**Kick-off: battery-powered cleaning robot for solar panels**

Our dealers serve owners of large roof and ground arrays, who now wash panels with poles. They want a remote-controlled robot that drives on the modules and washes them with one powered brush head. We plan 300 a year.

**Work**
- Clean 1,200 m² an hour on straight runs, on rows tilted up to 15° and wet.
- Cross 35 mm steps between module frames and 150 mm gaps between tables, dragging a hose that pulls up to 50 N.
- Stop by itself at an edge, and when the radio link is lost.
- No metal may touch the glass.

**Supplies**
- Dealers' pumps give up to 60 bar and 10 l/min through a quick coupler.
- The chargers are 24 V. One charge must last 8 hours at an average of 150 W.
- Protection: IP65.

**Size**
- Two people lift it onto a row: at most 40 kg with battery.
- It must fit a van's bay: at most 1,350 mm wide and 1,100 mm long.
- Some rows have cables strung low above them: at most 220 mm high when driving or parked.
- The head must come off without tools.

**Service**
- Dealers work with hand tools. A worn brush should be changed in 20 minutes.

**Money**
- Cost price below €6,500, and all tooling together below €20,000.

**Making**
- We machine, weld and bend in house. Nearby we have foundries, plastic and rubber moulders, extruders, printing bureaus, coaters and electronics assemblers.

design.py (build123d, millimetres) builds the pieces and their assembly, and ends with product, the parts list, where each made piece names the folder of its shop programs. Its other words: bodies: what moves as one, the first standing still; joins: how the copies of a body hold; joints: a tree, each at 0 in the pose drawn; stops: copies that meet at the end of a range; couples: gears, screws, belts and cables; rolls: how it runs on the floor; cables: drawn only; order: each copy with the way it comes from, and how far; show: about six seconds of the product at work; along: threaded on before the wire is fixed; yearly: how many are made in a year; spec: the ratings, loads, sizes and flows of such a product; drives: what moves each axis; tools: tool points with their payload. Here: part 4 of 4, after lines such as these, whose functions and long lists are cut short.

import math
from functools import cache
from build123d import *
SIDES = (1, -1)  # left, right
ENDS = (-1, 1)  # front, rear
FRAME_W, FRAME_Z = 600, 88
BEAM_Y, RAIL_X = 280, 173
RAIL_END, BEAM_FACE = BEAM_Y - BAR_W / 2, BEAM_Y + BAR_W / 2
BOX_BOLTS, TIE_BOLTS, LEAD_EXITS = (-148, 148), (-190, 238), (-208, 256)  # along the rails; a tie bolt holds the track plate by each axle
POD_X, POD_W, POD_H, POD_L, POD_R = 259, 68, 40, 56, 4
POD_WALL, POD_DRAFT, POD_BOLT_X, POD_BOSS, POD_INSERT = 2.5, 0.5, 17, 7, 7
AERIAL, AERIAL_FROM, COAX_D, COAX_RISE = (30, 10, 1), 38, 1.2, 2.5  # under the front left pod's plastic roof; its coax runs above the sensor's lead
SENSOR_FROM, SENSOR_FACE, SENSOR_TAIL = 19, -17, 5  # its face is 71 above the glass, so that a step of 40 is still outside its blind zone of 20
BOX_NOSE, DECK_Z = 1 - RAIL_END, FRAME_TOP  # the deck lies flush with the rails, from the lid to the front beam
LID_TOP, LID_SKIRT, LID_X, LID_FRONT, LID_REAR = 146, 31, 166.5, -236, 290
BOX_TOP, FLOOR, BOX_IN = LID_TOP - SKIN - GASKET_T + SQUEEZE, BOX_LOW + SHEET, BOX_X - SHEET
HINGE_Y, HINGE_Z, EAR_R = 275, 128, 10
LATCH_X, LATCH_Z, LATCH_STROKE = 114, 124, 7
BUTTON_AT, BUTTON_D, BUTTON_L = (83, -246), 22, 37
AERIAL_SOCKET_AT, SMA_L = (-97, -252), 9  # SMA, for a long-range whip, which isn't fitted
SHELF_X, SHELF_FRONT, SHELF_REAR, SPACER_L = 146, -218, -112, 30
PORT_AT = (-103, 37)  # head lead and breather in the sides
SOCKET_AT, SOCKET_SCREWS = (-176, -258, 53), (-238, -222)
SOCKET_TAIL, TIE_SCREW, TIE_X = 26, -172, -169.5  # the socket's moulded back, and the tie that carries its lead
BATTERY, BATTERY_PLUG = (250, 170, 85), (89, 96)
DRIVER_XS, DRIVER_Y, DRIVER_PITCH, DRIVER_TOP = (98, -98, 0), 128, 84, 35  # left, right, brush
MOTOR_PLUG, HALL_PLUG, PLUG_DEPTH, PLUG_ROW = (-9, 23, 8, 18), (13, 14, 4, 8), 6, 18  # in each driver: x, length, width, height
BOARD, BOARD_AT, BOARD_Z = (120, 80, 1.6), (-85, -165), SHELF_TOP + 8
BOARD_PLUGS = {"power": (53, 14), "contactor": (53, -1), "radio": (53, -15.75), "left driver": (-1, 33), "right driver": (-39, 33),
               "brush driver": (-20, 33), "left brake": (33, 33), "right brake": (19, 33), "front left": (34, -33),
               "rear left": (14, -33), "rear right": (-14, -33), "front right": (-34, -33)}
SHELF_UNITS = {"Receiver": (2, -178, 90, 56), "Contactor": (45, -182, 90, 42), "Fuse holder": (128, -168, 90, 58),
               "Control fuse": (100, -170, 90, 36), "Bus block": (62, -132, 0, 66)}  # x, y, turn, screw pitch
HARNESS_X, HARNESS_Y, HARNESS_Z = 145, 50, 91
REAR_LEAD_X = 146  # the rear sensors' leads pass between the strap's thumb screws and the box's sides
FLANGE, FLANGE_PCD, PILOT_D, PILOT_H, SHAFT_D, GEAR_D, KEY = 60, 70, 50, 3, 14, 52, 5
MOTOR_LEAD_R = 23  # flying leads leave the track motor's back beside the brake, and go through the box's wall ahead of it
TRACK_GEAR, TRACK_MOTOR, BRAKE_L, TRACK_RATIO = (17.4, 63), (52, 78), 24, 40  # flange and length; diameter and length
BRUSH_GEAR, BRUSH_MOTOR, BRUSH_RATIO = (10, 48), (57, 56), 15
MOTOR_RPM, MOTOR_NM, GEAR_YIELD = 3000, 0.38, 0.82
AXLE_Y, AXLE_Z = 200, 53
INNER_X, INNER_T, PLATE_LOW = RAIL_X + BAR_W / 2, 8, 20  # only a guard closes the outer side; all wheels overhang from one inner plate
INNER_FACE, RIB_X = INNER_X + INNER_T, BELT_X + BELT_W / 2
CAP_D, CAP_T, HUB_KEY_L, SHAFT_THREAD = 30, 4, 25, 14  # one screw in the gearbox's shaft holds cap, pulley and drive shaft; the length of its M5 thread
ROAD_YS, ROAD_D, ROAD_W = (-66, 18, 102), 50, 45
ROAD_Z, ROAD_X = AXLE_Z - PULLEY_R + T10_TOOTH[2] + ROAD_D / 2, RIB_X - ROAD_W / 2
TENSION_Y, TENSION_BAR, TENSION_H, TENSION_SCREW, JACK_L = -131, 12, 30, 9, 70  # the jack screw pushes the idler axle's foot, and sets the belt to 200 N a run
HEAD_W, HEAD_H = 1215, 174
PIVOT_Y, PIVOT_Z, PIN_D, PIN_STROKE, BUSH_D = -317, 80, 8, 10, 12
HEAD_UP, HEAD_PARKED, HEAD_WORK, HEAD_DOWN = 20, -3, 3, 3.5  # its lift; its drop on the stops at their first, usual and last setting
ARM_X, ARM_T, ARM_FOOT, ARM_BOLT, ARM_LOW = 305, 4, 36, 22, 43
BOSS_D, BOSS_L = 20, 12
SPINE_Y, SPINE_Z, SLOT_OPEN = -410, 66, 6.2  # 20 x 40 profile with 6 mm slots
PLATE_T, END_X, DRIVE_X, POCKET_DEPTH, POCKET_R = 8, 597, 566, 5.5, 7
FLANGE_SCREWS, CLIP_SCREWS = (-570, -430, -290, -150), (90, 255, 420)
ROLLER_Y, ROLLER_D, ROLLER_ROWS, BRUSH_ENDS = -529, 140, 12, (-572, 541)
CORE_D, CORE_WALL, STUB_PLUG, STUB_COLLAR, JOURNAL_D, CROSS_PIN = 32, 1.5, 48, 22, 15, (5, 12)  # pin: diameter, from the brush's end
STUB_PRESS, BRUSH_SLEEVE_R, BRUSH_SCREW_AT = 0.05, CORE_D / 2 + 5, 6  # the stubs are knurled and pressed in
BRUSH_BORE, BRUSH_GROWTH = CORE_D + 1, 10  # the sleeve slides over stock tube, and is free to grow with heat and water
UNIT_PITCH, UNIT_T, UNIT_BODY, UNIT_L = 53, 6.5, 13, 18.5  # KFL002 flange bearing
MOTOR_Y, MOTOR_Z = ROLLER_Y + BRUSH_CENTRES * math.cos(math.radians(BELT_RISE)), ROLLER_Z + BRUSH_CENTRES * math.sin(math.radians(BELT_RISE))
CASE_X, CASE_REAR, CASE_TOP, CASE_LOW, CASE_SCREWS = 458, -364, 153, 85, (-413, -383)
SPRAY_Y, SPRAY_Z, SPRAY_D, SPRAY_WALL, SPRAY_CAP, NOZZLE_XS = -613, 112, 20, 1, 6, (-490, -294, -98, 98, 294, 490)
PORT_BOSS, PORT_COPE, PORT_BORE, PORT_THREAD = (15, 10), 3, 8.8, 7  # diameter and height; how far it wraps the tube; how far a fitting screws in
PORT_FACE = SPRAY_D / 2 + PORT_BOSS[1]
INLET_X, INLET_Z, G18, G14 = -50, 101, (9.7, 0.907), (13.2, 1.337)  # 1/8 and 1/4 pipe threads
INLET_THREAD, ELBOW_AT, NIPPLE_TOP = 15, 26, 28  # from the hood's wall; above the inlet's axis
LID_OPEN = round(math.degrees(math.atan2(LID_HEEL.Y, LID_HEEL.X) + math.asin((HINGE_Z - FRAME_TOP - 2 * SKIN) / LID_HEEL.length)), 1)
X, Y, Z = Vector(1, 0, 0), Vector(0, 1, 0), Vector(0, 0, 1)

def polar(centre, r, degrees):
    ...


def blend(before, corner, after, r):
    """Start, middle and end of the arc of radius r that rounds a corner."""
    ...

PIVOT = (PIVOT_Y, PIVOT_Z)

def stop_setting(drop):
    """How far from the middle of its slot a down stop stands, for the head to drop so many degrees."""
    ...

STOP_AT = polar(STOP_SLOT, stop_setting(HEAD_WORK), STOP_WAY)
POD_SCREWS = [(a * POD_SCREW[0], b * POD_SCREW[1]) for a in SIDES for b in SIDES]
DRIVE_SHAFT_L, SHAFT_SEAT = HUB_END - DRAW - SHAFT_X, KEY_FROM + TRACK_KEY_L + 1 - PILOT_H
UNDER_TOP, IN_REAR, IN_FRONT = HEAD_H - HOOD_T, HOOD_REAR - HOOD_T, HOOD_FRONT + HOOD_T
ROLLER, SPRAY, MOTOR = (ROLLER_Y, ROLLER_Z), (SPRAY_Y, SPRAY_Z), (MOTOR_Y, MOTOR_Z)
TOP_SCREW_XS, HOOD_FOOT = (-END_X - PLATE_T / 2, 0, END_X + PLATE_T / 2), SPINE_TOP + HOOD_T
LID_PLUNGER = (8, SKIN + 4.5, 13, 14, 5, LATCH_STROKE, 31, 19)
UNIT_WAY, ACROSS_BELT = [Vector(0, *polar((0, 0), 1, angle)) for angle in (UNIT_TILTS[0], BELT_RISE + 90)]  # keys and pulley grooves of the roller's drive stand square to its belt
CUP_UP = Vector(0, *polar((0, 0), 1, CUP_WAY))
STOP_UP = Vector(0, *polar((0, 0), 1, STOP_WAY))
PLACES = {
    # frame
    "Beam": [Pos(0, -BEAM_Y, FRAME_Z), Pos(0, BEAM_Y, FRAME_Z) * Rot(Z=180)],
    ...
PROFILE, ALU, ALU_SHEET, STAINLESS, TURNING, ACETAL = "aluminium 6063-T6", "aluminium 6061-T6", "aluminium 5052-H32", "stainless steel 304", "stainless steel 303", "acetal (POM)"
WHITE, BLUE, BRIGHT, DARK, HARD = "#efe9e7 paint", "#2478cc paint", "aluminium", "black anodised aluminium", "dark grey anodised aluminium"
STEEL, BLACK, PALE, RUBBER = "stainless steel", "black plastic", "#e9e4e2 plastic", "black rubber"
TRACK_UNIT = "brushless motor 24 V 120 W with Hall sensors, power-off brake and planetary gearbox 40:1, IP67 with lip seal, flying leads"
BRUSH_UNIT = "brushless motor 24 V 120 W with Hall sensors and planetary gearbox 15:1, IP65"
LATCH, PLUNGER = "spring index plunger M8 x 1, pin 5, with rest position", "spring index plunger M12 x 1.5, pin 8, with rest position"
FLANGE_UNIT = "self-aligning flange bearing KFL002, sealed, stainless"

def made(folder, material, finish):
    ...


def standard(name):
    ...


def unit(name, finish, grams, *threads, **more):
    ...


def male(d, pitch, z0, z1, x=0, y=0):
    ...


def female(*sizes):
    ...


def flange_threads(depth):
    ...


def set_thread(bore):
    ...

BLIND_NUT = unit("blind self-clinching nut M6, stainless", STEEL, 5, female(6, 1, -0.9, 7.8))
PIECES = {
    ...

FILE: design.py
    "Socket bracket": made("socket_bracket", STAINLESS, STEEL),
    "Socket bracket screw": standard("TAPPING 3.5x16"),
    "Head socket": unit("socket with moulded-on lead, IP67 on both sides, 3 power poles 13 A and 5 signal poles, keyed", "nickel", 18, male(16, 1, 0, -10), male(14, 1, 10, 2)),
    "Head socket nut": unit("lock nut M16 x 1", "nickel", 3, female(16, 1, 0, 3)),
    "Head plug": unit("cable plug IP67, 3 power poles 13 A and 5 signal poles, keyed", "dark grey plastic", 25, female(14, 1, 2.5, 10)),
    "Lead tie": unit("cable tie with mounting head, nylon", BLACK, 1, material="PA6"),
    "Pod": unit("stock enclosure 68 x 40 x 56, ASA, with four M3 inserts", PALE, 45, *[female(3, 0.5, POD_L, POD_L - POD_INSERT, *p) for p in POD_SCREWS], material="ASA"),
    "Pod cover": unit("cover for stock enclosure 68 x 40, ASA", PALE, 9, material="ASA"),
    "Pod cover screw": standard("ISO7380 M3x8"),
    "Pod screw": standard("ISO7380 M4x16"),
    "Pod plate": made("pod_plate", ALU, BRIGHT),
    "Pod bush": unit("snap-in cable bush 9 x 6.4 for a 7 mm wall, nylon", BLACK, 0.4, material="PA6"),
    "Pod nut": standard("ISO10511 M4"),
    "Edge sensor": unit("ultrasonic block sensor 31 x 23 x 12, 24 V, 20 to 250 mm, IP67, with moulded-on lead", BLACK, 12),
    "Sensor bracket": made("sensor_bracket", STAINLESS, STEEL),
    "Sensor screw": standard("ISO7380 M3x16"),
    "Box tray": made("box_tray", ALU_SHEET, WHITE),
    "Box side": made("box_side", ALU_SHEET, WHITE),
    "Deck": made("deck", ALU_SHEET, WHITE),
    "Deck nut": BLIND_NUT,
    "Latch socket": made("latch_socket", ALU, WHITE),
    "Battery tray": made("battery_tray", ALU_SHEET, WHITE),
    "Side nut": BLIND_NUT,
    "Hinge nut": standard("CLINCH M5"),
    "Strap nut": standard("CLINCH M5"),
    "Floor stud": standard("STUD M4x12"),
    "Cover rest": made("cover_rest", ALU, DARK),
    "Box screw": standard("ISO4762 M6x35"),
    "Harness holder": unit("self-adhesive cable holder 38 x 29 with latch, nylon", BLACK, 3, material="PA6"),
    "Sensor grommet": unit("sealing grommet 9 for a 3 mm cable", RUBBER, 0.5, material="rubber EPDM"),
    "Aerial grommet": unit("split sealing grommet 9 for a 3 mm and a 1.2 mm cable", RUBBER, 0.5, material="rubber EPDM"),
    "Lead grommet": unit("sealing grommet 12 for a 6 mm cable", RUBBER, 1, material="rubber EPDM"),
    "Motor grommet": unit("sealing grommet 60 for a 52 mm tube, IP67", RUBBER, 8, material="rubber EPDM"),
    "Drain valve": unit("push-in one-way drain valve 8, IP66", RUBBER, 0.3, material="rubber EPDM"),
    "Breather": unit("membrane breather M12 x 1.5, IP67", BLACK, 3, male(12, 1.5, 0, -8)),
    "Breather nut": unit("lock nut M12 x 1.5, nylon", BLACK, 1, female(12, 1.5, 0, 5)),
    "Aerial": unit("self-adhesive aerial 2.4 GHz, 30 x 10, with 1.13 mm coax and U.FL plug", BLACK, 2, material="FR4"),
    "Aerial socket": unit("sealed SMA bulkhead socket", "brass", 5, male(6.3, 0.7, 0, -9)),
    "Aerial nut": unit("SMA nut 1/4-36", "brass", 0.6, female(6.3, 0.7, 0, 2)),
    "Power button": unit("latching push switch 22 mm, 24 V 5 A, IP67", STEEL, 35, male(BUTTON_D, 1, 0, -20)),
    "Button nut": unit("lock nut M22 x 1", "nickel", 4, female(BUTTON_D, 1, 0, 3)),
    "Driver": unit("brushless motor driver 24 V, 8 A rated, 15 A peak, with Hall inputs", "dark grey paint", 140),
    "Floor nut": standard("ISO10511 M4"),
    "Shelf": made("shelf", ALU_SHEET, BRIGHT),
    "Shelf spacer": unit("hexagon spacer M4 x 30, threaded through, aluminium", BRIGHT, 3, female(4, 0.7, 0, SPACER_L)),
    "Shelf screw": standard("ISO7380 M4x8"),
    "Board post": standard("STANDOFF M3x10"),
    "Controller board": made("controller_board", "FR4", "green plastic"),
    "Board screw": standard("ISO7380 M3x8"),
    "Receiver": unit("radio receiver 2.4 GHz for two aerials, 5 V, SBUS", BLACK, 25),
    "Contactor": unit("contactor 50 A, coil 24 V 2 W", BLACK, 70),
    "Fuse holder": unit("fuse holder with fuse 25 A 32 V", BLACK, 30),
    "Control fuse": unit("fuse holder with blade fuse 2 A 32 V", BLACK, 10),
    "Bus block": unit("terminal block, 2 poles of 5 ways, 60 A", "grey plastic", 45),
    "Unit nut": standard("CLINCH M3"),
    "Unit screw": standard("ISO7380 M3x8"),
    "Battery": unit("lithium battery pack 24 V 50 Ah with protection board and thermistor", "dark grey plastic", 5500),
    "Battery plug": unit("keyed single-pole battery plug, 45 A", "red plastic", 4),
    "Battery strap": made("battery_strap", ALU_SHEET, BRIGHT),
    "Strap pad": made("strap_pad", "foam", RUBBER),
    "Thumb screw": unit("knurled screw DIN 653 M5x10", STEEL, 11, male(5, 0.8, 0, -10)),
    "Lid": made("lid", ALU_SHEET, WHITE),
    "Lid gasket": made("lid_gasket", "foam", RUBBER),
    "Lid pivot": made("lid_pivot", TURNING, STEEL),
    "Lid pivot screw": standard("ISO7380 M5x12"),
    "Latch body": unit(LATCH, STEEL, 10, male(8, 1, 0, -LID_PLUNGER[1])),
    "Latch pin": unit(LATCH, STEEL, 5),
    "Latch knob": unit(LATCH, BLACK, 3),
    "Latch nut": standard("ISO4035 M8x1"),
    "Inner plate": made("inner_plate", ALU, DARK),
    "Track gear case": unit(TRACK_UNIT, "aluminium", 520, *flange_threads(12)),
    "Track carrier": unit(TRACK_UNIT, STEEL, 420, female(5, 0.8, PILOT_H + SHAFT_SEAT, PILOT_H + SHAFT_SEAT - SHAFT_THREAD)),
    "Track stator": unit(TRACK_UNIT, "black paint", 620),
    "Track rotor": unit(TRACK_UNIT, STEEL, 210),
    "Track brake": unit(TRACK_UNIT, "zinc steel", 190),
    "Track key": unit("parallel key DIN 6885 A 5x5x40", STEEL, 8),
    "Motor plug": unit("pluggable terminal block, 3 poles, pitch 7.62, 20 A, keyed", "green plastic", 8, material="PA6"),
    "Hall plug": unit("crimp plug JST XH, 5 poles, 3 A, keyed", "white plastic", 0.5, material="PA6"),
    "Bearing housing": made("bearing_housing", ALU, DARK),
    "Housing screw": standard("ISO4762 M5x22"),
    "Hub bearing outer": standard("BEARING 6805"),
    "Hub bearing inner": standard("BEARING 6805"),
    "Drive pulley": made("drive_pulley", ALU, HARD),
    "Drive shaft": made("drive_shaft", ALU, HARD),
    "Hub key": unit("parallel key DIN 6885 A 5x5x25", STEEL, 5),
    "Hub cap": made("hub_cap", ALU, HARD),
    "Hub screw": standard("ISO4762 M5x65"),
    "Idler": made("idler", ALU, HARD),
    "Idler bearing outer": standard("BEARING 6002"),
    "Idler bearing inner": standard("BEARING 6002"),
    "Idler spacer": made("idler_spacer", ALU, BRIGHT),
    "Idler axle": made("idler_axle", TURNING, STEEL),
    "Tension bar": made("tension_bar", ALU, BRIGHT),
    "Tension screw": standard("ISO7380 M5x16"),
    "Jack screw": standard("ISO4017 M6x70"),
    "Jack nut": standard("ISO4035 M6"),
    "Axle washer": unit("washer DIN 7349 M8, stainless", STEEL, 9),
    "Axle screw": standard("ISO4762 M8x20"),
    "Idler washer": standard("ISO7089 M8"),
    "Idler bolt": standard("ISO4017 M8x20"),
    "Road wheel": made("road_wheel", ACETAL, BLACK),
    "Road bearing outer": standard("BEARING 6000"),
    "Road bearing inner": standard("BEARING 6000"),
    "Road spacer": made("road_spacer", ALU, BRIGHT),
    "Road axle": made("road_axle", TURNING, STEEL),
    "Inner plate screw": standard("ISO7380 M6x16"),
    "Road washer": unit("washer DIN 7349 M6, stainless", STEEL, 5),
    "Road screw": standard("ISO7380 M6x16"),
    "Track belt": unit("timing belt T10-1100, 75 wide, polyurethane with steel cord, K6 guide, 4 mm cross-ribbed facing of wet-grip rubber, 40 Shore A", RUBBER, 800, material="TPU"),
    "Saddle bolt": standard("ISO7380 M6x20"),
    "Tie washer": unit("washer DIN 7349 M6, stainless", STEEL, 5),
    "Tie bolt": standard("ISO4762 M6x40"),
    "Hanger": made("hanger", ALU, DARK),
    "Hanger washer": standard("ISO7089 M6"),
    "Hanger bolt": standard("ISO4762 M6x45"),
    "Track cover": made("track_cover", ALU_SHEET, BLUE),
    "Track guard": made("track_guard", ACETAL, BLACK),
    "Track guard spacer": unit("round spacer 7 x 4.3 x 46, aluminium", BRIGHT, 3),
    "Track guard screw": standard("ISO4762 M4x60"),
    "Handle": unit("oval U-handle 26 x 17, 192 centres, aluminium", "aluminium", 220),
    "Handle screw": standard("ISO4762 M6x25"),
    "Spine": made("spine", PROFILE, BRIGHT),
    "Left arm": made("left_arm", STAINLESS, STEEL),
    "Right arm": made("right_arm", STAINLESS, STEEL),
    "Plunger boss": made("plunger_boss", STAINLESS, STEEL),
    "Large slot nut": unit("slot nut M6 for a 6 mm slot", STEEL, 2, female(6, 1, -0.6, -5)),
    "Small slot nut": unit("slot nut M4 for a 6 mm slot", STEEL, 3, female(4, 0.7, -0.6, -5)),
    "Arm washer": unit("washer DIN 7349 M6, stainless", STEEL, 5),
    "Arm screw": standard("ISO4762 M6x12"),
    "Head handle screw": standard("ISO4762 M6x20"),
    "Plunger body": unit(PLUNGER, STEEL, 20, male(12, 1.5, 0, -BOSS_L)),
    "Plunger pin": unit(PLUNGER, STEEL, 16),
    "Plunger knob": unit(PLUNGER, BLACK, 4),
    "Down stop screw": standard("ISO4762 M6x12"),
    "Down stop washer": standard("ISO7089 M6"),
    "Stop pin": made("stop_pin", TURNING, STEEL),
    "End plate": made("end_plate", ALU, WHITE),
    "Drive plate": made("drive_plate", ALU, BRIGHT),
    "Guard plate": made("guard_plate", ALU, WHITE),
    "Rib": made("rib", ALU, BRIGHT),
    "Rib screw": standard("ISO4762 M4x30"),
    "Spine screw": standard("ISO10642 M5x25"),
    "Spray screw": standard("ISO10642 M5x16"),
    "Pillar": made("pillar", ALU, BRIGHT),
    "Pillar screw": standard("ISO10642 M5x40"),
    "Bearing unit housing": unit(FLANGE_UNIT, STEEL, 50),
    "Bearing unit ring": unit(FLANGE_UNIT, STEEL, 25, {"male": False, "d": 4, "pitch": 0.7, "from": [12, 0, UNIT_L - 3], "to": [JOURNAL_D / 2, 0, UNIT_L - 3]}),
    "Bearing set screw": standard("ISO4026 M4x5"),
    "Bearing unit screw": standard("ISO7380 M6x14"),
    "Roller core": made("roller_core", ALU, BRIGHT),
    "Brush": unit("roller brush sleeve 140 x 1113, bore 33, nylon bristles in 12 helical rows, with an M4 insert", "#2b5fae plastic", 1200,
                  {"male": False, "d": 4, "pitch": 0.7, "from": [BRUSH_SLEEVE_R, 0, BRUSH_SCREW_AT], "to": [BRUSH_BORE / 2, 0, BRUSH_SCREW_AT]}, material="nylon bristles"),
    "Idle stub": made("idle_stub", TURNING, STEEL),
    "Drive stub": made("drive_stub", TURNING, STEEL),
    "Cross pin": unit("spring pin ISO 8752 5x40, stainless", STEEL, 4),
    "Brush screw": standard("ISO7380 M4x8"),
    "Brush gear case": unit(BRUSH_UNIT, "aluminium", 380, *flange_threads(BRUSH_GEAR[0])),
    "Brush stator": unit(BRUSH_UNIT, "black paint", 560),
    "Brush carrier": unit(BRUSH_UNIT, STEEL, 300),
    "Brush rotor": unit(BRUSH_UNIT, STEEL, 160),
    "Gearmotor screw": standard("ISO7380 M5x16"),
    "Motor key": unit("parallel key DIN 6885 A 5x5x25", STEEL, 5),
    "Pulley key": unit("parallel key DIN 6885 A 5x5x16", STEEL, 3),
    "Motor pulley": unit("flanged timing pulley AT5, 28 teeth, bore 14 with keyway", "aluminium", 65, set_thread(SHAFT_D)),
    "Roller pulley": unit("plain timing pulley AT5, 28 teeth, bore 15 with keyway", "aluminium", 65, set_thread(JOURNAL_D)),
    "Pulley set screw": standard("ISO4026 M4x10"),
    "Roller belt": unit("timing belt AT5-420, 16 wide", RUBBER, 23, material="TPU"),
    "Belt guard": made("belt_guard", ALU_SHEET, WHITE),
    "Guard screw": standard("ISO7380 M4x8"),
    "Skid": made("skid", ACETAL, BLACK),
    "Skid screw": standard("ISO10642 M4x14"),
    "Hood": made("hood", ALU_SHEET, WHITE),
    "Hood screw": standard("ISO7380 M4x8"),
    "Flange screw": standard("ISO7380 M4x6"),
    "Cable clip": unit("P-clip 7, nylon", BLACK, 1, material="PA6"),
    "Clip screw": standard("ISO7380 M4x8"),
    "Motor cover": made("motor_cover", ALU_SHEET, WHITE),
    "Motor cover bumper": {"bought": "FOOT 10x4", "finish": RUBBER, "material": "rubber EPDM"},
    "Motor cover screw": standard("ISO7380 M4x8"),
    "Front squeegee": made("front_squeegee", "rubber EPDM", RUBBER),
    "Front clamp": made("front_clamp", PROFILE, BRIGHT),
    "Front clamp screw": standard("ISO7380 M4x12"),
    "Front clamp nut": standard("ISO10511 M4"),
    "Rear squeegee": made("rear_squeegee", "rubber EPDM", RUBBER),
    "Rear clamp": made("rear_clamp", ALU, BRIGHT),
    "Rear clamp screw": standard("ISO7380 M4x10"),
    "Spray tube": made("spray_tube", STAINLESS, STEEL),
    "Spray plug": made("spray_plug", STAINLESS, STEEL),
    "Spray boss": made("spray_boss", STAINLESS, STEEL),
    # The R1/8 taper threads are set with sealant; they are drawn parallel
    "Nozzle": unit("flat fan nozzle R1/8, 120 degrees, 1.2 l/min at 60 bar, stainless", STEEL, 8, male(*G18, 0, -PORT_THREAD)),
    "Flush plug": unit("hexagon plug R1/8, stainless", STEEL, 8, male(*G18, 0, -PORT_THREAD)),
    "Hose fitting": unit("crimp fitting R1/8 for 8 mm hose, stainless", STEEL, 16, male(*G18, 0, -PORT_THREAD)),
    "Hose": unit("reinforced hose 8 x 5, 100 bar", BLACK, 12, material="TPU", tube=8),
    "Water inlet": unit("bulkhead elbow G1/4, stainless", STEEL, 55, male(*G14, 0, INLET_THREAD)),
    "Inlet elbow": unit("elbow with swivel nut G1/4 and quick-coupling nipple, 100 bar, stainless", STEEL, 40, female(*G14, INLET_THREAD - 6.5, INLET_THREAD)),
    "Inlet bracket": made("inlet_bracket", STAINLESS, STEEL),
    "Inlet screw": standard("ISO7380 M4x8"),
    "Inlet nut": unit("lock nut G1/4", STEEL, 6, female(*G14, 0, 5)),
    "Inlet strainer": unit("thimble strainer for G1/4, 0.15 mm mesh, stainless", STEEL, 1),
    "Inlet seal": {"bought": "ORING 7.5x1.5", "finish": RUBBER, "material": "rubber EPDM"},
    "Hose anchor": made("hose_anchor", STAINLESS, STEEL),
    "Anchor screw": standard("ISO7380 M6x8"),
}


def every(*names):
    return [f"{name}-{k + 1}" for name in names for k in range(len(PLACES[name]))]


def share(k, parts, *names):
    """The k-th of so many equal shares of each name's copies."""
    return [c for name in names for n in [len(PLACES[name]) // parts] for c in every(name)[k * n:(k + 1) * n]]


def joined(many, few, how):
    """Each copy of many with its own copy of few."""
    return [[c, owner, how] for k, owner in enumerate(every(few)) for c in share(k, len(PLACES[few]), many)]


def put(names, way=None, travel=30, **more):
    return {"put": [names] if isinstance(names, str) else names, **({"from": list(way), "travel": travel} if way else {}), **more}


def group(name, steps, way=None, travel=30, **more):
    return [{"group": name, "steps": steps}, put("@" + name, way, travel, **more)]


def along_own(name, travel, sign=1, only=None):
    """Copies that come in along their own z; those that share a direction go in one step."""
    steps = {}
    for c, place in zip(every(name), PLACES[name]):
        if only is None or c in only:
            steps.setdefault(tuple(round(sign * v, 4) + 0.0 for v in Plane(place).z_dir), []).append(c)
    return [put(names, way, travel) for way, names in steps.items()]


def bearing(name, k):
    return [f"{name} outer-{k}", f"{name} inner-{k}"]


def track_steps(k):
    out, side = X * SIDES[k], ("left", "right")[k]

    def of(*names):
        return share(k, 2, *names)

    motor = [put(of("Track gear case", "Track carrier", "Track stator", "Track rotor", "Track brake")), put(of("Track key"), Z)]
    shaft = [put(of("Drive shaft")), put(bearing("Hub bearing", 2 * k + 1), -out), put(bearing("Hub bearing", 2 * k + 2), out, 60), put(of("Hub key"), -Z, 10)]
    jack = [put(of("Jack screw")), put(of("Jack nut"), -Y, JACK_L)]
    steps = [put(of("Inner plate")), *group(f"{side} gearmotor", motor, -out, 40), put(of("Bearing housing"), out, 50), put(of("Housing screw"), out),
             *group(f"{side} drive shaft", shaft, out, 50),
             *group(f"{side} tensioner", [put(of("Tension bar")), *group(f"{side} jack", jack, Y, JACK_L)], out), put(of("Tension screw"), -out),
             put(of("Road axle"), out), put(of("Inner plate screw"), -out)]
    for j in range(3 * k, 3 * k + 3):
        wheel = [put(f"Road wheel-{j + 1}"), put(bearing("Road bearing", 2 * j + 1), -out), put(f"Road spacer-{j + 1}", out, 40), put(bearing("Road bearing", 2 * j + 2), out)]
        steps += group(f"road wheel {j + 1}", wheel, out, 60)
    return steps + [put(of("Road washer"), out), put(of("Road screw"), out), put(of("Idler axle"), out), put(of("Idler washer"), -out), put(of("Idler bolt"), -out)]


def pulley_steps(k):
    """Once the track's plate is bolted to the rail."""
    out, side = X * SIDES[k], ("left", "right")[k]

    def of(*names):
        return share(k, 2, *names)

    idler = [put(of("Idler")), put(bearing("Idler bearing", 2 * k + 1), -out), put(of("Idler spacer"), out, 60), put(bearing("Idler bearing", 2 * k + 2), out)]
    return [put(of("Drive pulley"), out, 80), put(of("Hub cap"), out), put(of("Hub screw"), out, 70), *group(f"{side} idler", idler, out, 80), put(of("Axle washer"), out), put(of("Axle screw"), out),
            put(of("Track belt"), in_place="wound")]  # an endless belt, slipped on from the side with the idler 15 back; the jack screw then tensions it


def box_side(k):
    inward = X * -SIDES[k]
    return group(f"box side {k + 1}", [put(f"Box side-{k + 1}"), put(share(k, 2, "Side nut", "Hinge nut"), inward, 10)], -inward)


def rail(k, *more):
    steps = [put(f"Rail-{k + 1}"), put(share(k, 2, "Saddle sleeve"), -Z, 45), put(f"Saddle-{k + 1}", -Z), put(share(k, 2, "Saddle screw"), Z, 55)]
    return group(f"rail {k + 1}", [*steps, *more], X * SIDES[k])


def beam(k):
    """With its pods. Each sensor's lead is drawn through pod, beam, rail and grommet by its crimped contacts, before the beam is closed on the rails; its housing goes on in the box."""
    out = Y * ENDS[k]

    def own(name, travel):
        return along_own(name, travel, only=share(k, 2, name))

    sensors = [step for j in (2 * k, 2 * k + 1) for step in group(f"sensor {j + 1}", [put(f"Sensor bracket-{j + 1}"), put(f"Edge sensor-{j + 1}", X * ENDS[k]),
                                                                                     put(share(j, 4, "Sensor screw"), X * ENDS[k])], out, 60)]
    aerial = [put("Aerial-1", path=[[0, 0, -3], [0, -40, 0]])] if k == 0 else []
    return group(f"beam {k + 1}", [put(f"Beam-{k + 1}"), put(share(k, 2, "Cable bush"), -out), *own("Pod", 70), *own("Pod screw", 40), *own("Pod plate", 60), *own("Pod bush", 60),
                                   *sensors, *own("Pod nut", 60), *aerial, *own("Pod cover", 10), *own("Pod cover screw", 15)], out)


SOCKET_STEPS = [put(["Socket bracket-1", "Lead tie-1"], -Z), *along_own("Socket bracket screw", 20), *along_own("Head socket", 30), *along_own("Head socket nut", 30)]
# The rails go on the box's sides, and the beams on the rails, so that the frame takes the box's width as welded.
FRAME_STEPS = [
    *rail(0), *rail(1, *SOCKET_STEPS), put(every("Cover rest"), Z, 45), *along_own("Box screw", 40), *along_own("Sensor grommet", 12, -1), *along_own("Aerial grommet", 12, -1), *along_own("Lead grommet", 12, -1),
    *along_own("Motor grommet", 12, -1), *along_own("Drain valve", 12),
    *beam(0), *beam(1), *along_own("Frame sleeve", 22), *along_own("Frame washer", 6), *along_own("Frame screw", 45),
    put(["Head bracket-1", "Head bracket-3"], X), put(["Head bracket-2", "Head bracket-4"], -X), *along_own("Bracket screw", 25), *along_own("Pivot bush", 10),
    *along_own("Stop sleeve", 15), *along_own("Up stop screw", 35)]
SHELF_STEPS = [put("Shelf-1"), *along_own("Unit nut", 8), put(every("Board post"), -Z, 15), put("Controller board-1", Z),
               *along_own("Board screw", 10), put(every(*SHELF_UNITS), Z), *along_own("Unit screw", 40)]
DECK_STEPS = [put("Deck-1"), *along_own("Deck nut", 10), *along_own("Latch socket", 10)]
BOX_STEPS = [
    put("Box tray-1"), put(every("Floor stud"), -Z, 15), *group("battery tray", [put("Battery tray-1"), *along_own("Strap nut", 8)], Z, 130),
    *box_side(0), *box_side(1), *group("deck", DECK_STEPS, Z, 45),
    *along_own("Power button", 40), put("Button nut-1", path=[[0, 0, -38], [0, 60, 0], [0, 0, 90]]),
    *along_own("Aerial socket", 12), put("Aerial nut-1", path=[[0, 0, -12], [0, 50, 0], [0, 0, 60]]),
    *along_own("Breather", 12), put("Breather nut-1", path=[[-17, 0, 0], [0, 0, 120]]),
    put(every("Driver"), Z, 130), put(every("Floor nut", "Shelf spacer"), Z, 130), *group("shelf", SHELF_STEPS, Z, 130), *along_own("Shelf screw", 100), *along_own("Harness holder", 20)]
LID_STEPS = [put("Lid-1"), put("Lid gasket-1", -Z, 35), put(every("Latch body", "Latch pin", "Latch knob"), -Y, 20), *along_own("Latch nut", 15)]
# The bosses are welded on and tapped, and the tube is washed out, before its ends are shut.
SPRAY_STEPS = [put("Spray tube-1"), *along_own("Spray boss", 10), *along_own("Spray plug", 20, -1), put("Rib-1", X, 600), *along_own("Nozzle", 12), *along_own("Flush plug", 12),
               *along_own("Hose fitting", 12)]
ROLLER_STEPS = [put("Roller core-1"), put("Idle stub-1", -X, 70), put("Drive stub-1", X, 70), *along_own("Cross pin", 45)]
# With the gearmotor slid forward, the endless belt is laid into its flanged pulley and pushed over the plain one; the gearmotor is then drawn back and clamped
BELT_STEPS = [put(every("Motor key", "Pulley key"), ACROSS_BELT, 10), put(every("Motor pulley", "Roller pulley"), X), *along_own("Pulley set screw", 20), put("Roller belt-1", in_place="wound")]

HEAD_STEPS = [
    put("Spine-1"), put(every("Large slot nut", "Small slot nut"), X, 1200),
    *group("left arm", [put("Left arm-1"), put("Plunger boss-1", -X)], Y),
    *group("right arm", [put("Right arm-1"), put("Plunger boss-2", X)], Y),
    *along_own("Arm washer", 10), *along_own("Arm screw", 15),
    *along_own("Stop pin", 15), *along_own("Down stop washer", 15), *along_own("Down stop screw", 15),
    put("Handle-3", Y), *along_own("Head handle screw", 65), put("Rear squeegee-1", -Y), put("Rear clamp-1", -Y), *along_own("Rear clamp screw", 15),
    *group("spray bar", SPRAY_STEPS, -Y), *along_own("Rib screw", 35),
    *group("drive plate", [put("Drive plate-1"), put(share(1, 2, "Bearing unit housing", "Bearing unit ring"), -X), put(share(1, 2, "Bearing unit screw"), -X),
                           put(every("Brush gear case", "Brush carrier", "Brush stator", "Brush rotor"), -X, 40), *along_own("Gearmotor screw", 20)], X, 140),
    put(["Spine screw-3", "Spine screw-4", "Spray screw-2"], X), *group("roller", ROLLER_STEPS, -X, 1200),
    # A worn brush is changed from this end, with only the end plate off: core, belt and gearmotor stay.
    put("Brush-1", -X, 1150), *along_own("Brush screw", 18),
    *group("end plate", [put("End plate-1"), put(share(0, 2, "Bearing unit housing", "Bearing unit ring"), X), put(share(0, 2, "Bearing unit screw"), X)], -X),
    put(["Spine screw-1", "Spine screw-2", "Spray screw-1"], -X), *along_own("Bearing set screw", 15), *BELT_STEPS, put(every("Pillar"), X),
    *group("guard", [put("Guard plate-1"), put("Belt guard-1", Y, 180), *along_own("Guard screw", 12)], X, 40), *along_own("Pillar screw", 45),
    put(every("Skid"), -Z, 50), *along_own("Skid screw", 16),
    *group("hood", [put("Hood-1"), *along_own("Water inlet", 36, -1), put("Inlet bracket-1", Y, 36), *along_own("Inlet nut", 36),
                    *along_own("Inlet strainer", 30), *along_own("Inlet seal", 10), *along_own("Inlet elbow", 20)], Z, 130),
    put("Hose-1", in_place="threaded"),  # it comes with both ends crimped on, and bends as the hood is lowered over its elbow
    put(every("Cable clip"), Z), put(every("Hood screw", "Flange screw", "Clip screw", "Inlet screw"), Z, 12), put("Hose anchor-1", Y), *along_own("Anchor screw", 12),
    *group("motor cover", [put("Motor cover-1"), put("Motor cover bumper-1", -Z, 10)], Y, 75), *along_own("Motor cover screw", 12),
    *group("front squeegee", [put("Front clamp-1"), put("Front squeegee-1", -Y)], -Z, 50), *along_own("Front clamp screw", 14),
    put(every("Front clamp nut"), path=[[0, 7, 0], [0, 0, -80]])]
ORDER = [
    *BOX_STEPS, *FRAME_STEPS,
    *group("left track", track_steps(0), X, 180), *group("right track", track_steps(1), -X, 180), *along_own("Saddle bolt", 110),
    *along_own("Tie washer", 6), *along_own("Tie bolt", 90), put(every("Motor plug", "Hall plug"), Z, 20),
    put(every("Hanger"), Z, 45), *along_own("Hanger washer", 10), *along_own("Hanger bolt", 90), *pulley_steps(0), *pulley_steps(1),
    put(every("Track cover"), Z), put(every("Handle")[:2], Z), *along_own("Handle screw", 70),
    *along_own("Track guard spacer", 50), put("Track guard-1", X), put("Track guard-2", -X), *along_own("Track guard screw", 65),
    put("Battery-1", Z, 130), put(every("Battery plug"), -Y, 14), *group("strap", [put("Battery strap-1"), put("Strap pad-1", -Z)], Z, 40), *along_own("Thumb screw", 40),
    *group("lid", LID_STEPS, path=[[0, -8, 0], [0, 0, 40]]), *along_own("Lid pivot", 10), *along_own("Lid pivot screw", 15),
    *group("head", HEAD_STEPS, path=[[round(10 * v, 2) for v in CUP_UP], [0, -90, 0]]), put(share(0, 2, "Plunger body", "Plunger pin", "Plunger knob"), X, 25),
    put(share(1, 2, "Plunger body", "Plunger pin", "Plunger knob"), -X, 25), *along_own("Head plug", 12)]


def taken(steps):
    return [c for step in steps for c in (taken(step["steps"]) if "steps" in step else step["put"]) if c[0] != "@"]


def hinge(name, on, moves, y, z, x=0, **more):
    return {"name": name, "type": "hinge", "on": on, "moves": moves, "at": [x, y, z], "axis": [1, 0, 0], **more}


BODIES = {"chassis": [],
          "roller": every("Roller core", "Brush", "Idle stub", "Drive stub", "Cross pin", "Brush screw", "Bearing unit ring", "Bearing set screw", "Roller pulley", "Pulley key") + ["Pulley set screw-2"],
          "brush shaft": ["Brush carrier-1", "Motor pulley-1", "Motor key-1", "Pulley set screw-1"], "brush rotor": ["Brush rotor-1"],
          "lid": every("Lid", "Lid gasket", "Latch body", "Latch nut")}
BODIES |= {f"{side} stop": share(k, 2, "Stop pin", "Down stop screw", "Down stop washer") for k, side in enumerate(("left", "right"))}
BODIES["head"] = [c for c in taken(HEAD_STEPS) + every("Plunger body") if not any(c in b for b in BODIES.values())]
STOP_RANGE = [round(stop_setting(drop) - stop_setting(HEAD_WORK), 2) for drop in (HEAD_PARKED, HEAD_DOWN)]
# The head hangs on its two down stops, not on its bristles, so it doesn't fall at the end of a row; its skids lift it over a step of 40 at every setting.
# Each stop is a pin that its screw clamps in a slot of the arm: it bears 380 N, and slips at 1800.
# A deeper or worn brush is set by lowering the roller in the head, 5.8 or 11, which leaves nozzles and blades where they are; it is drawn in its first holes
# Each idler, and the brush's gearmotor, is clamped in its slots once its belt is tight, and is drawn fixed
JOINTS = [hinge("head", "chassis", "head", *PIVOT, range=[-HEAD_UP, HEAD_DOWN], holds_by="load",
                after={f"{side} stop": STOP_RANGE[1] for side in ("left", "right")}),
          hinge("roller", "head", "roller", *ROLLER),
          hinge("brush shaft", "head", "brush shaft", *MOTOR, DRIVE_X), hinge("brush rotor", "head", "brush rotor", *MOTOR, DRIVE_X - BRUSH_GEAR[1]),
          hinge("lid", "chassis", "lid", HINGE_Y, HINGE_Z, range=[-LID_OPEN, 0], after={"left latch": LATCH_STROKE, "right latch": LATCH_STROKE})]
COUPLES = [{"follows": "brush shaft", "drive": "roller", "between": ["Motor pulley-1", "Roller pulley-1"], "belt": "Roller belt-1"},
           {"follows": "brush rotor", "drive": "brush shaft", "ratio": BRUSH_RATIO, "between": ["Brush rotor-1", "Brush carrier-1"], "unit": True}]


def drive(joint, by, ratio, gearing, **more):
    rated = round(MOTOR_NM * ratio * gearing, 1)
    return {"joint": joint, "by": by, "rated": rated, "peak": 2 * rated, "speed": 6 * MOTOR_RPM / ratio, **more}


DRIVES = [drive("roller", ["Brush stator-1", "Brush rotor-1"], BRUSH_RATIO, GEAR_YIELD, brake=False)]
for k, (s, side) in enumerate(zip(SIDES, ("left", "right"))):
    BODIES |= {f"{side} drive": share(k, 2, "Drive pulley", "Drive shaft", "Hub key", "Hub cap", "Hub screw", "Track carrier", "Track key", "Hub bearing inner"),
               f"{side} rotor": share(k, 2, "Track rotor"),
               f"{side} idler": share(k, 2, "Idler", "Idler bearing outer"), f"{side} latch": share(k, 2, "Latch pin", "Latch knob"),
               f"{side} head pin": share(k, 2, "Plunger pin", "Plunger knob")}
    JOINTS += [hinge(f"{side} track", "chassis", f"{side} drive", AXLE_Y, AXLE_Z, s * RIB_X), hinge(f"{side} rotor", "chassis", f"{side} rotor", AXLE_Y, AXLE_Z, s * (INNER_X - TRACK_GEAR[1])),
               hinge(f"{side} idler", "chassis", f"{side} idler", -AXLE_Y, AXLE_Z, s * RIB_X),
               {"name": f"{side} latch", "type": "slide", "on": "lid", "moves": f"{side} latch", "at": [s * LATCH_X, LID_FRONT, LATCH_Z], "axis": [0, -1, 0],
                "range": [0, LATCH_STROKE], "holds_by": share(k, 2, "Latch body", "Latch pin")},
               {"name": f"{side} head pin", "type": "slide", "on": "head", "moves": f"{side} head pin", "at": [s * (ARM_X + BOSS_L), *PIVOT], "axis": [s, 0, 0],
                "range": [0, PIN_STROKE], "holds_by": share(k, 2, "Plunger body", "Plunger pin")},
               {"name": f"{side} stop", "type": "slide", "on": "head", "moves": f"{side} stop", "at": [s * ARM_X, *STOP_AT], "axis": list(STOP_UP),
                "range": STOP_RANGE, "holds_by": [f"Down stop washer-{k + 1}", f"{side.capitalize()} arm-1"], "after": {"head": HEAD_PARKED}}]
    COUPLES += [{"follows": f"{side} rotor", "drive": f"{side} track", "ratio": TRACK_RATIO, "between": share(k, 2, "Track rotor", "Track carrier"), "unit": True},
                {"follows": f"{side} idler", "drive": f"{side} track", "between": share(k, 2, "Idler", "Drive pulley"), "belt": f"Track belt-{k + 1}"}]
    DRIVES.append(drive(f"{side} track", share(k, 2, "Track stator", "Track rotor"), TRACK_RATIO, GEAR_YIELD, brake=True))
    for j, y in enumerate(ROAD_YS):
        name = f"{side} road wheel {j + 1}"
        BODIES[name] = share(3 * k + j, 6, "Road wheel", "Road bearing outer")
        JOINTS.append(hinge(name, "chassis", name, y, ROAD_Z, s * RIB_X))
        COUPLES.append({"follows": name, "drive": f"{side} track", "between": [f"Road wheel-{3 * k + j + 1}", f"Drive pulley-{k + 1}"], "belt": f"Track belt-{k + 1}"})

JOINS = [
    *[[f"Pivot bush-{n}", f"Head bracket-{n}", "snap"] for n in (1, 2)],
    *joined("Box side", "Box tray", "weld"), *joined("Deck", "Box tray", "weld"), *joined("Box side", "Deck", "weld"),  # TIG, all along
    *joined("Latch socket", "Deck", "weld"), *joined("Battery tray", "Box tray", "weld"),  # TIG
    *joined("Spray plug", "Spray tube", "weld"), *joined("Spray boss", "Spray tube", "weld"), ["Plunger boss-1", "Left arm-1", "weld"], ["Plunger boss-2", "Right arm-1", "weld"],  # TIG, all round
    # Self-clinching nuts, studs and posts hold by the sheet that flows into their undercut; their shanks are drawn plain
    *joined("Side nut", "Box side", "press"), *joined("Hinge nut", "Box side", "press"), *joined("Strap nut", "Battery tray", "press"), *joined("Deck nut", "Deck", "press"),
    *joined("Floor stud", "Box tray", "press"), *joined("Unit nut", "Shelf", "press"), *joined("Board post", "Shelf", "press"),
    *joined("Lid gasket", "Lid", "glue"), *joined("Strap pad", "Battery strap", "glue"),  # self-adhesive
    *joined("Harness holder", "Box side", "glue"), *joined("Motor cover bumper", "Motor cover", "glue"), ["Aerial-1", "Pod-1", "glue"],  # self-adhesive
    *joined("Front squeegee", "Front clamp", "glue"),  # contact adhesive
    *joined("Hub bearing inner", "Drive shaft", "press"), *joined("Idler bearing outer", "Idler", "press"), *joined("Road bearing outer", "Road wheel", "press"),
    *joined("Cable bush", "Beam", "snap"), *joined("Pod bush", "Beam", "snap"), *[[c, "Roller core-1", "press"] for c in every("Idle stub", "Drive stub")], ["Cross pin-1", "Drive stub-1", "press"],
    *joined("Battery plug", "Battery", "press"), *joined("Motor plug", "Driver", "press"), *joined("Hall plug", "Driver", "press"),  # held by their contacts' springs, and pulled by hand
    *joined("Hose", "Hose fitting", "crimp"), *joined("Hose", "Water inlet", "crimp")]


def cable(d, colour, *points):
    """A lead on the chassis through these corners, each rounded to three diameters or more."""
    points, through = [Vector(p) for p in points], []
    through.append((points[0], points[1] - points[0]))
    for a, b, c in zip(points, points[1:], points[2:]):
        start, middle, end = blend(a, b, c, 3.1 * d)
        through += [(start, b - a), (end, c - b)]
    through.append((points[-1], points[-1] - points[-2]))
    return {"d": d, "finish": f"{colour} rubber", "through": [["chassis", [round(v, 1) for v in p], [round(v, 3) for v in way.normalized()]] for p, way in through]}


def over(a, z, *rest):
    """Up from terminal a to the height z, through the corners (x, y), and down to the last terminal."""
    return [a, (*a[:2], z), *[(*p[:2], z) for p in rest], rest[-1]]


def plug(name):
    return BOARD_AT[0] + BOARD_PLUGS[name][0], BOARD_AT[1] + BOARD_PLUGS[name][1], BOARD_Z + BOARD[2]


def terminal(name, x, y, z):
    return tuple((PLACES[name][0] * Pos(x, y, z)).position)


def bus(way, pole):
    return terminal("Bus block", 11 * way, -5 * pole, 19)


def on_driver(k, x, y):
    return DRIVER_XS[k] + x, DRIVER_Y + y, FLOOR + DRIVER_TOP


def on_plug(k, size):
    return DRIVER_XS[k] + size[0], DRIVER_Y + PLUG_ROW, FLOOR + DRIVER_TOP - PLUG_DEPTH + size[3]


def motor_lead(k, d, size, angle, bend, z):
    """From the back of a track motor, at this angle about its axis, up to the height z and into its driver."""
    exit_y, exit_z = polar((AXLE_Y, AXLE_Z), MOTOR_LEAD_R, angle)
    return cable(d, "black", (SIDES[k] * BRAKE_AT, exit_y, exit_z), *over((SIDES[k] * (BRAKE_AT - bend), exit_y, exit_z), z, on_plug(k, size)))


def sensor_lead(s, e, name, z):
    x, y, exit_y, end = s * POD_X, e * BEAM_Y, LEAD_EXITS[e > 0], plug(name)
    inside = [(s * REAR_LEAD_X, exit_y, FRAME_Z), (s * REAR_LEAD_X, exit_y - 30, z), (s * REAR_LEAD_X, -106, z), (end[0], -106, z)] if e > 0 else [(s * 150, exit_y, FRAME_Z), (s * 140, exit_y, z)]
    return cable(3, "black", (x, e * (BEAM_FACE + SENSOR_FROM - SENSOR_TAIL), FRAME_Z), (x, y, FRAME_Z),
                 (s * RAIL_X, y, FRAME_Z), (s * RAIL_X, exit_y, FRAME_Z), *inside, (*end[:2], z), end)


def button_lead(pole):
    """From a tag under the button, back from under the deck, and up before the shelf."""
    x, y, low = BUTTON_AT[0] + 4 * pole, BUTTON_AT[1], DECK_Z - BUTTON_L - 9
    return [(x, y, DECK_Z - BUTTON_L), (x, y, low), (x, SHELF_FRONT - 2, low), (x, SHELF_FRONT - 2, FRAME_Z)]


def aerial_lead(end):
    """Down the back of the front left pod, and on above its sensor's lead."""
    start, z, down = (PLACES["Aerial"][0] * Pos(0, -AERIAL[1] / 2, AERIAL[2])).position, FRAME_Z + COAX_RISE, -BEAM_FACE - SENSOR_FROM + SENSOR_TAIL + 3
    return cable(COAX_D, "grey", start, (POD_X, down, start.Z), (POD_X, down, z), (POD_X, -BEAM_Y, z), (RAIL_X, -BEAM_Y, z), (RAIL_X, LEAD_EXITS[0], z),
                 (150, LEAD_EXITS[0], z), (140, SHELF_FRONT + 4, z + 6), (*end[:2], z + 6), end)


FUSE_IN, FUSE_OUT = terminal("Fuse holder", 16, 0, 23), terminal("Fuse holder", -16, 0, 23)
CONTROL_IN, CONTROL_OUT = terminal("Control fuse", 8, 0, 19), terminal("Control fuse", -8, 0, 19)
BRAKE_AT = INNER_X - TRACK_GEAR[1] - TRACK_MOTOR[1]
LEAD_Z, SOCKET_COAX, COAX_Z = HOOD_FOOT + 4.5, terminal("Receiver", -18, 11, 15), DECK_Z - SMA_L - 12
HEAD_LEAD = [(SOCKET_AT[0], SOCKET_AT[1] + SOCKET_TAIL, SOCKET_AT[2]), (TIE_X, -212, SOCKET_AT[2]), (TIE_X, TIE_SCREW - 3, SOCKET_AT[2]), (-178.5, -140, PORT_AT[1]),
             (-178.5, *PORT_AT), (-139, *PORT_AT), (-139, 60, PORT_AT[1]), (-139, 100, 70), (-139, 162, 72), (-50, 162, 88)]  # its Hall wires leave the sheath at the end

# Rails:  24 V power, 25 A fuse: battery > plug > fuse > contactor > bus block > three drivers (6 A each rated, 12 A peak; 4 mm2 to the bus, 2.5 mm2 on).
#         24 V control, 1 A, 2 A fuse: main fuse > control fuse > power button > controller board > contactor coil, two brakes (0.25 A each), four edge sensors.
#         5 V, 1 A, and 3.3 V, 0.3 A: made on the controller board for the receiver, the coil switches' gate buffer, the microcontroller and the inertial sensor.
# Motors: left track > Driver-1, right track > Driver-2, roller > Driver-3 through socket and head cable; three phases end in a 20 A plug, five Hall wires in a small one.
#         Each driver takes speed, direction and enable from the board, and returns its Hall pulses.
# Stop:   the button, the remote's stop key, a lost link or a sensor fault drops the contactor, which cuts all drivers, and lets both brakes fall in.
#         An edge signal stops both tracks, and leaves only the way back open, unless the remote's gap key is held.
CABLES = [
    cable(4, "red", (BATTERY_PLUG[0] + 5, -BATTERY[1] / 2 - 16, BATTERY_PLUG[1]), (BATTERY_PLUG[0] + 5, -112, BATTERY_PLUG[1]), (*FUSE_IN[:2], 106), FUSE_IN),
    cable(4, "black", (BATTERY_PLUG[0] - 5, -BATTERY[1] / 2 - 16, BATTERY_PLUG[1]), (*bus(2, -1)[:2], BATTERY_PLUG[1]), bus(2, -1)),
    cable(4, "red", *over(FUSE_OUT, 108, terminal("Contactor", -9, -8, 35))),
    cable(4, "red", *over(terminal("Contactor", 9, -8, 35), 112, bus(2, 1))),
    cable(3.5, "red", *over(FUSE_OUT, 90, CONTROL_IN)),
    cable(2, "red", *button_lead(1), (*CONTROL_OUT[:2], FRAME_Z), CONTROL_OUT),
    cable(2, "red", *button_lead(-1), (BUTTON_AT[0] - 4, plug("power")[1], FRAME_Z), (*plug("power")[:2], FRAME_Z), plug("power")),
    cable(2, "black", *over(bus(-2, -1), 80, plug("power"))),
    cable(3, "grey", *over(plug("contactor"), 100, terminal("Contactor", 0, 9, 35))),
    *[cable(2, colour, *over(tuple(Vector(plug("radio")) + Y * k), 82, terminal("Receiver", k - 17, 0, 15))) for k, colour in ((-2.5, "red"), (0, "black"), (2.5, "white"))],
    aerial_lead(terminal("Receiver", -18, -11, 15)),
    cable(2.5, "black", SOCKET_COAX, (*SOCKET_COAX[:2], COAX_Z), (SOCKET_COAX[0], SHELF_FRONT - 8, COAX_Z), (*AERIAL_SOCKET_AT, COAX_Z), (*AERIAL_SOCKET_AT, DECK_Z - SMA_L)),
    *[cable(3.5, colour, *over(bus(1 - k, pole), 80 + 7 * k + 3.5 * j, (HARNESS_X, bus(0, pole)[1]), (HARNESS_X, DRIVER_Y - 18), on_driver(k, 20 + 4 * pole, -18)))
      for k in range(3) for j, (pole, colour) in enumerate(((1, "red"), (-1, "black")))],
    *[cable(3, "grey", *over(plug(name), 80 + 5 * k, (-HARNESS_X, plug(name)[1]), (-HARNESS_X, DRIVER_Y - 18), on_driver(k, -20, -18)))
      for k, name in enumerate(("left driver", "right driver", "brush driver"))],
    *[motor_lead(k, 5.5, MOTOR_PLUG, 90, 20, 118) for k in range(2)], *[motor_lead(k, 3.5, HALL_PLUG, 70, 13, 106) for k in range(2)],
    *[cable(3, "blue", *over(plug(name), 90 + 4 * k, (-138, -112), (-138, AXLE_Y - 16), (s * (BRAKE_AT - 12), AXLE_Y - 8, AXLE_Z + 18)))
      for k, (s, name) in enumerate(zip(SIDES, ("left brake", "right brake")))],
    sensor_lead(1, -1, "front left", 113), sensor_lead(-1, -1, "front right", 113), sensor_lead(1, 1, "rear left", 100), sensor_lead(-1, 1, "rear right", 100),
    *[cable(d, "black", *HEAD_LEAD, (*on_plug(2, size)[:2], 88), on_plug(2, size)) for d, size in ((6, MOTOR_PLUG), (3, HALL_PLUG))],
    {"d": 7, "finish": "black rubber", "through": [
        ["chassis", [SOCKET_AT[0], SOCKET_AT[1] - 40, SOCKET_AT[2]], [0.3, -1, 0]], ["head", [-118, -365, 58], [0.75, -0.65, 0.25]], ["head", [-45, -387, 84], [0.9, -0.15, 0.35]],
        ["head", [10, -406, 95], [0.85, -0.45, 0]], ["head", [65, SPINE_Y - 12, LEAD_Z], [1, 0, 0]], ["head", [CLIP_SCREWS[-1] + 6, SPINE_Y - 12, LEAD_Z], [1, 0, 0]],
        ["head", [CASE_X + 1, SPINE_Y - 13, CASE_LOW + 9.5], [1, 0, 0.1]], ["head", [CASE_X + 20, MOTOR_Y - 22, MOTOR_Z - 20], [1, 0.3, 0.4]]]}]

product = {
    "name": "Solar panel cleaning robot",
    "yearly": 300,
    "pieces": PIECES,
    "bodies": BODIES,
    "joins": JOINS,
    "joints": JOINTS,
    "stops": [{"joint": "head", "at": -HEAD_UP, "between": ["Left arm-1", "Stop sleeve-1"]}, {"joint": "head", "at": HEAD_DOWN, "between": ["Stop pin-1", "Head bracket-1"]},
              {"joint": "lid", "at": -LID_OPEN, "between": ["Lid-1", "Beam-2"]}],
    "couples": COUPLES,
    "drives": DRIVES,
    "tools": [{"on": "Brush-1", "at": [0, ROLLER_Y, 0], "payload_kg": 0}],
    "rolls": {"along": [0, -1, 0], "wheels": [["left track", "Drive pulley-1"], ["right track", "Drive pulley-2"], ["left idler", "Idler-1"], ["right idler", "Idler-2"]]},
    "cables": CABLES,
    "order": ORDER,
    "show": [{"move": {"roller": -600}, "seconds": 0.5, "steady": True},
             {"move": {"roll": 525, "roller": -2400}, "seconds": 1.5, "steady": True},
             {"move": {"roll": 700, "roller": -3600, "head": -16}, "seconds": 1, "steady": True},
             {"move": {"roll": 700, "roller": -4800, "head": 0}, "seconds": 1, "steady": True},
             {"move": {"roll": 0, "roller": -7200}, "seconds": 2, "steady": True}],
    "spec": {"size": [HEAD_W, None, None], "grams": 33200, "volts": 24, "watts": 150, "ip": 65, "run_hours": 8,
             "flows": [{"of": "water", "bar": 60, "in": [INLET_X, IN_REAR + ELBOW_AT, INLET_Z + NIPPLE_TOP - 2], "out": [NOZZLE_XS[-1], SPRAY_Y, SPRAY_Z - PORT_FACE - 10], "bore": 1}]},
}
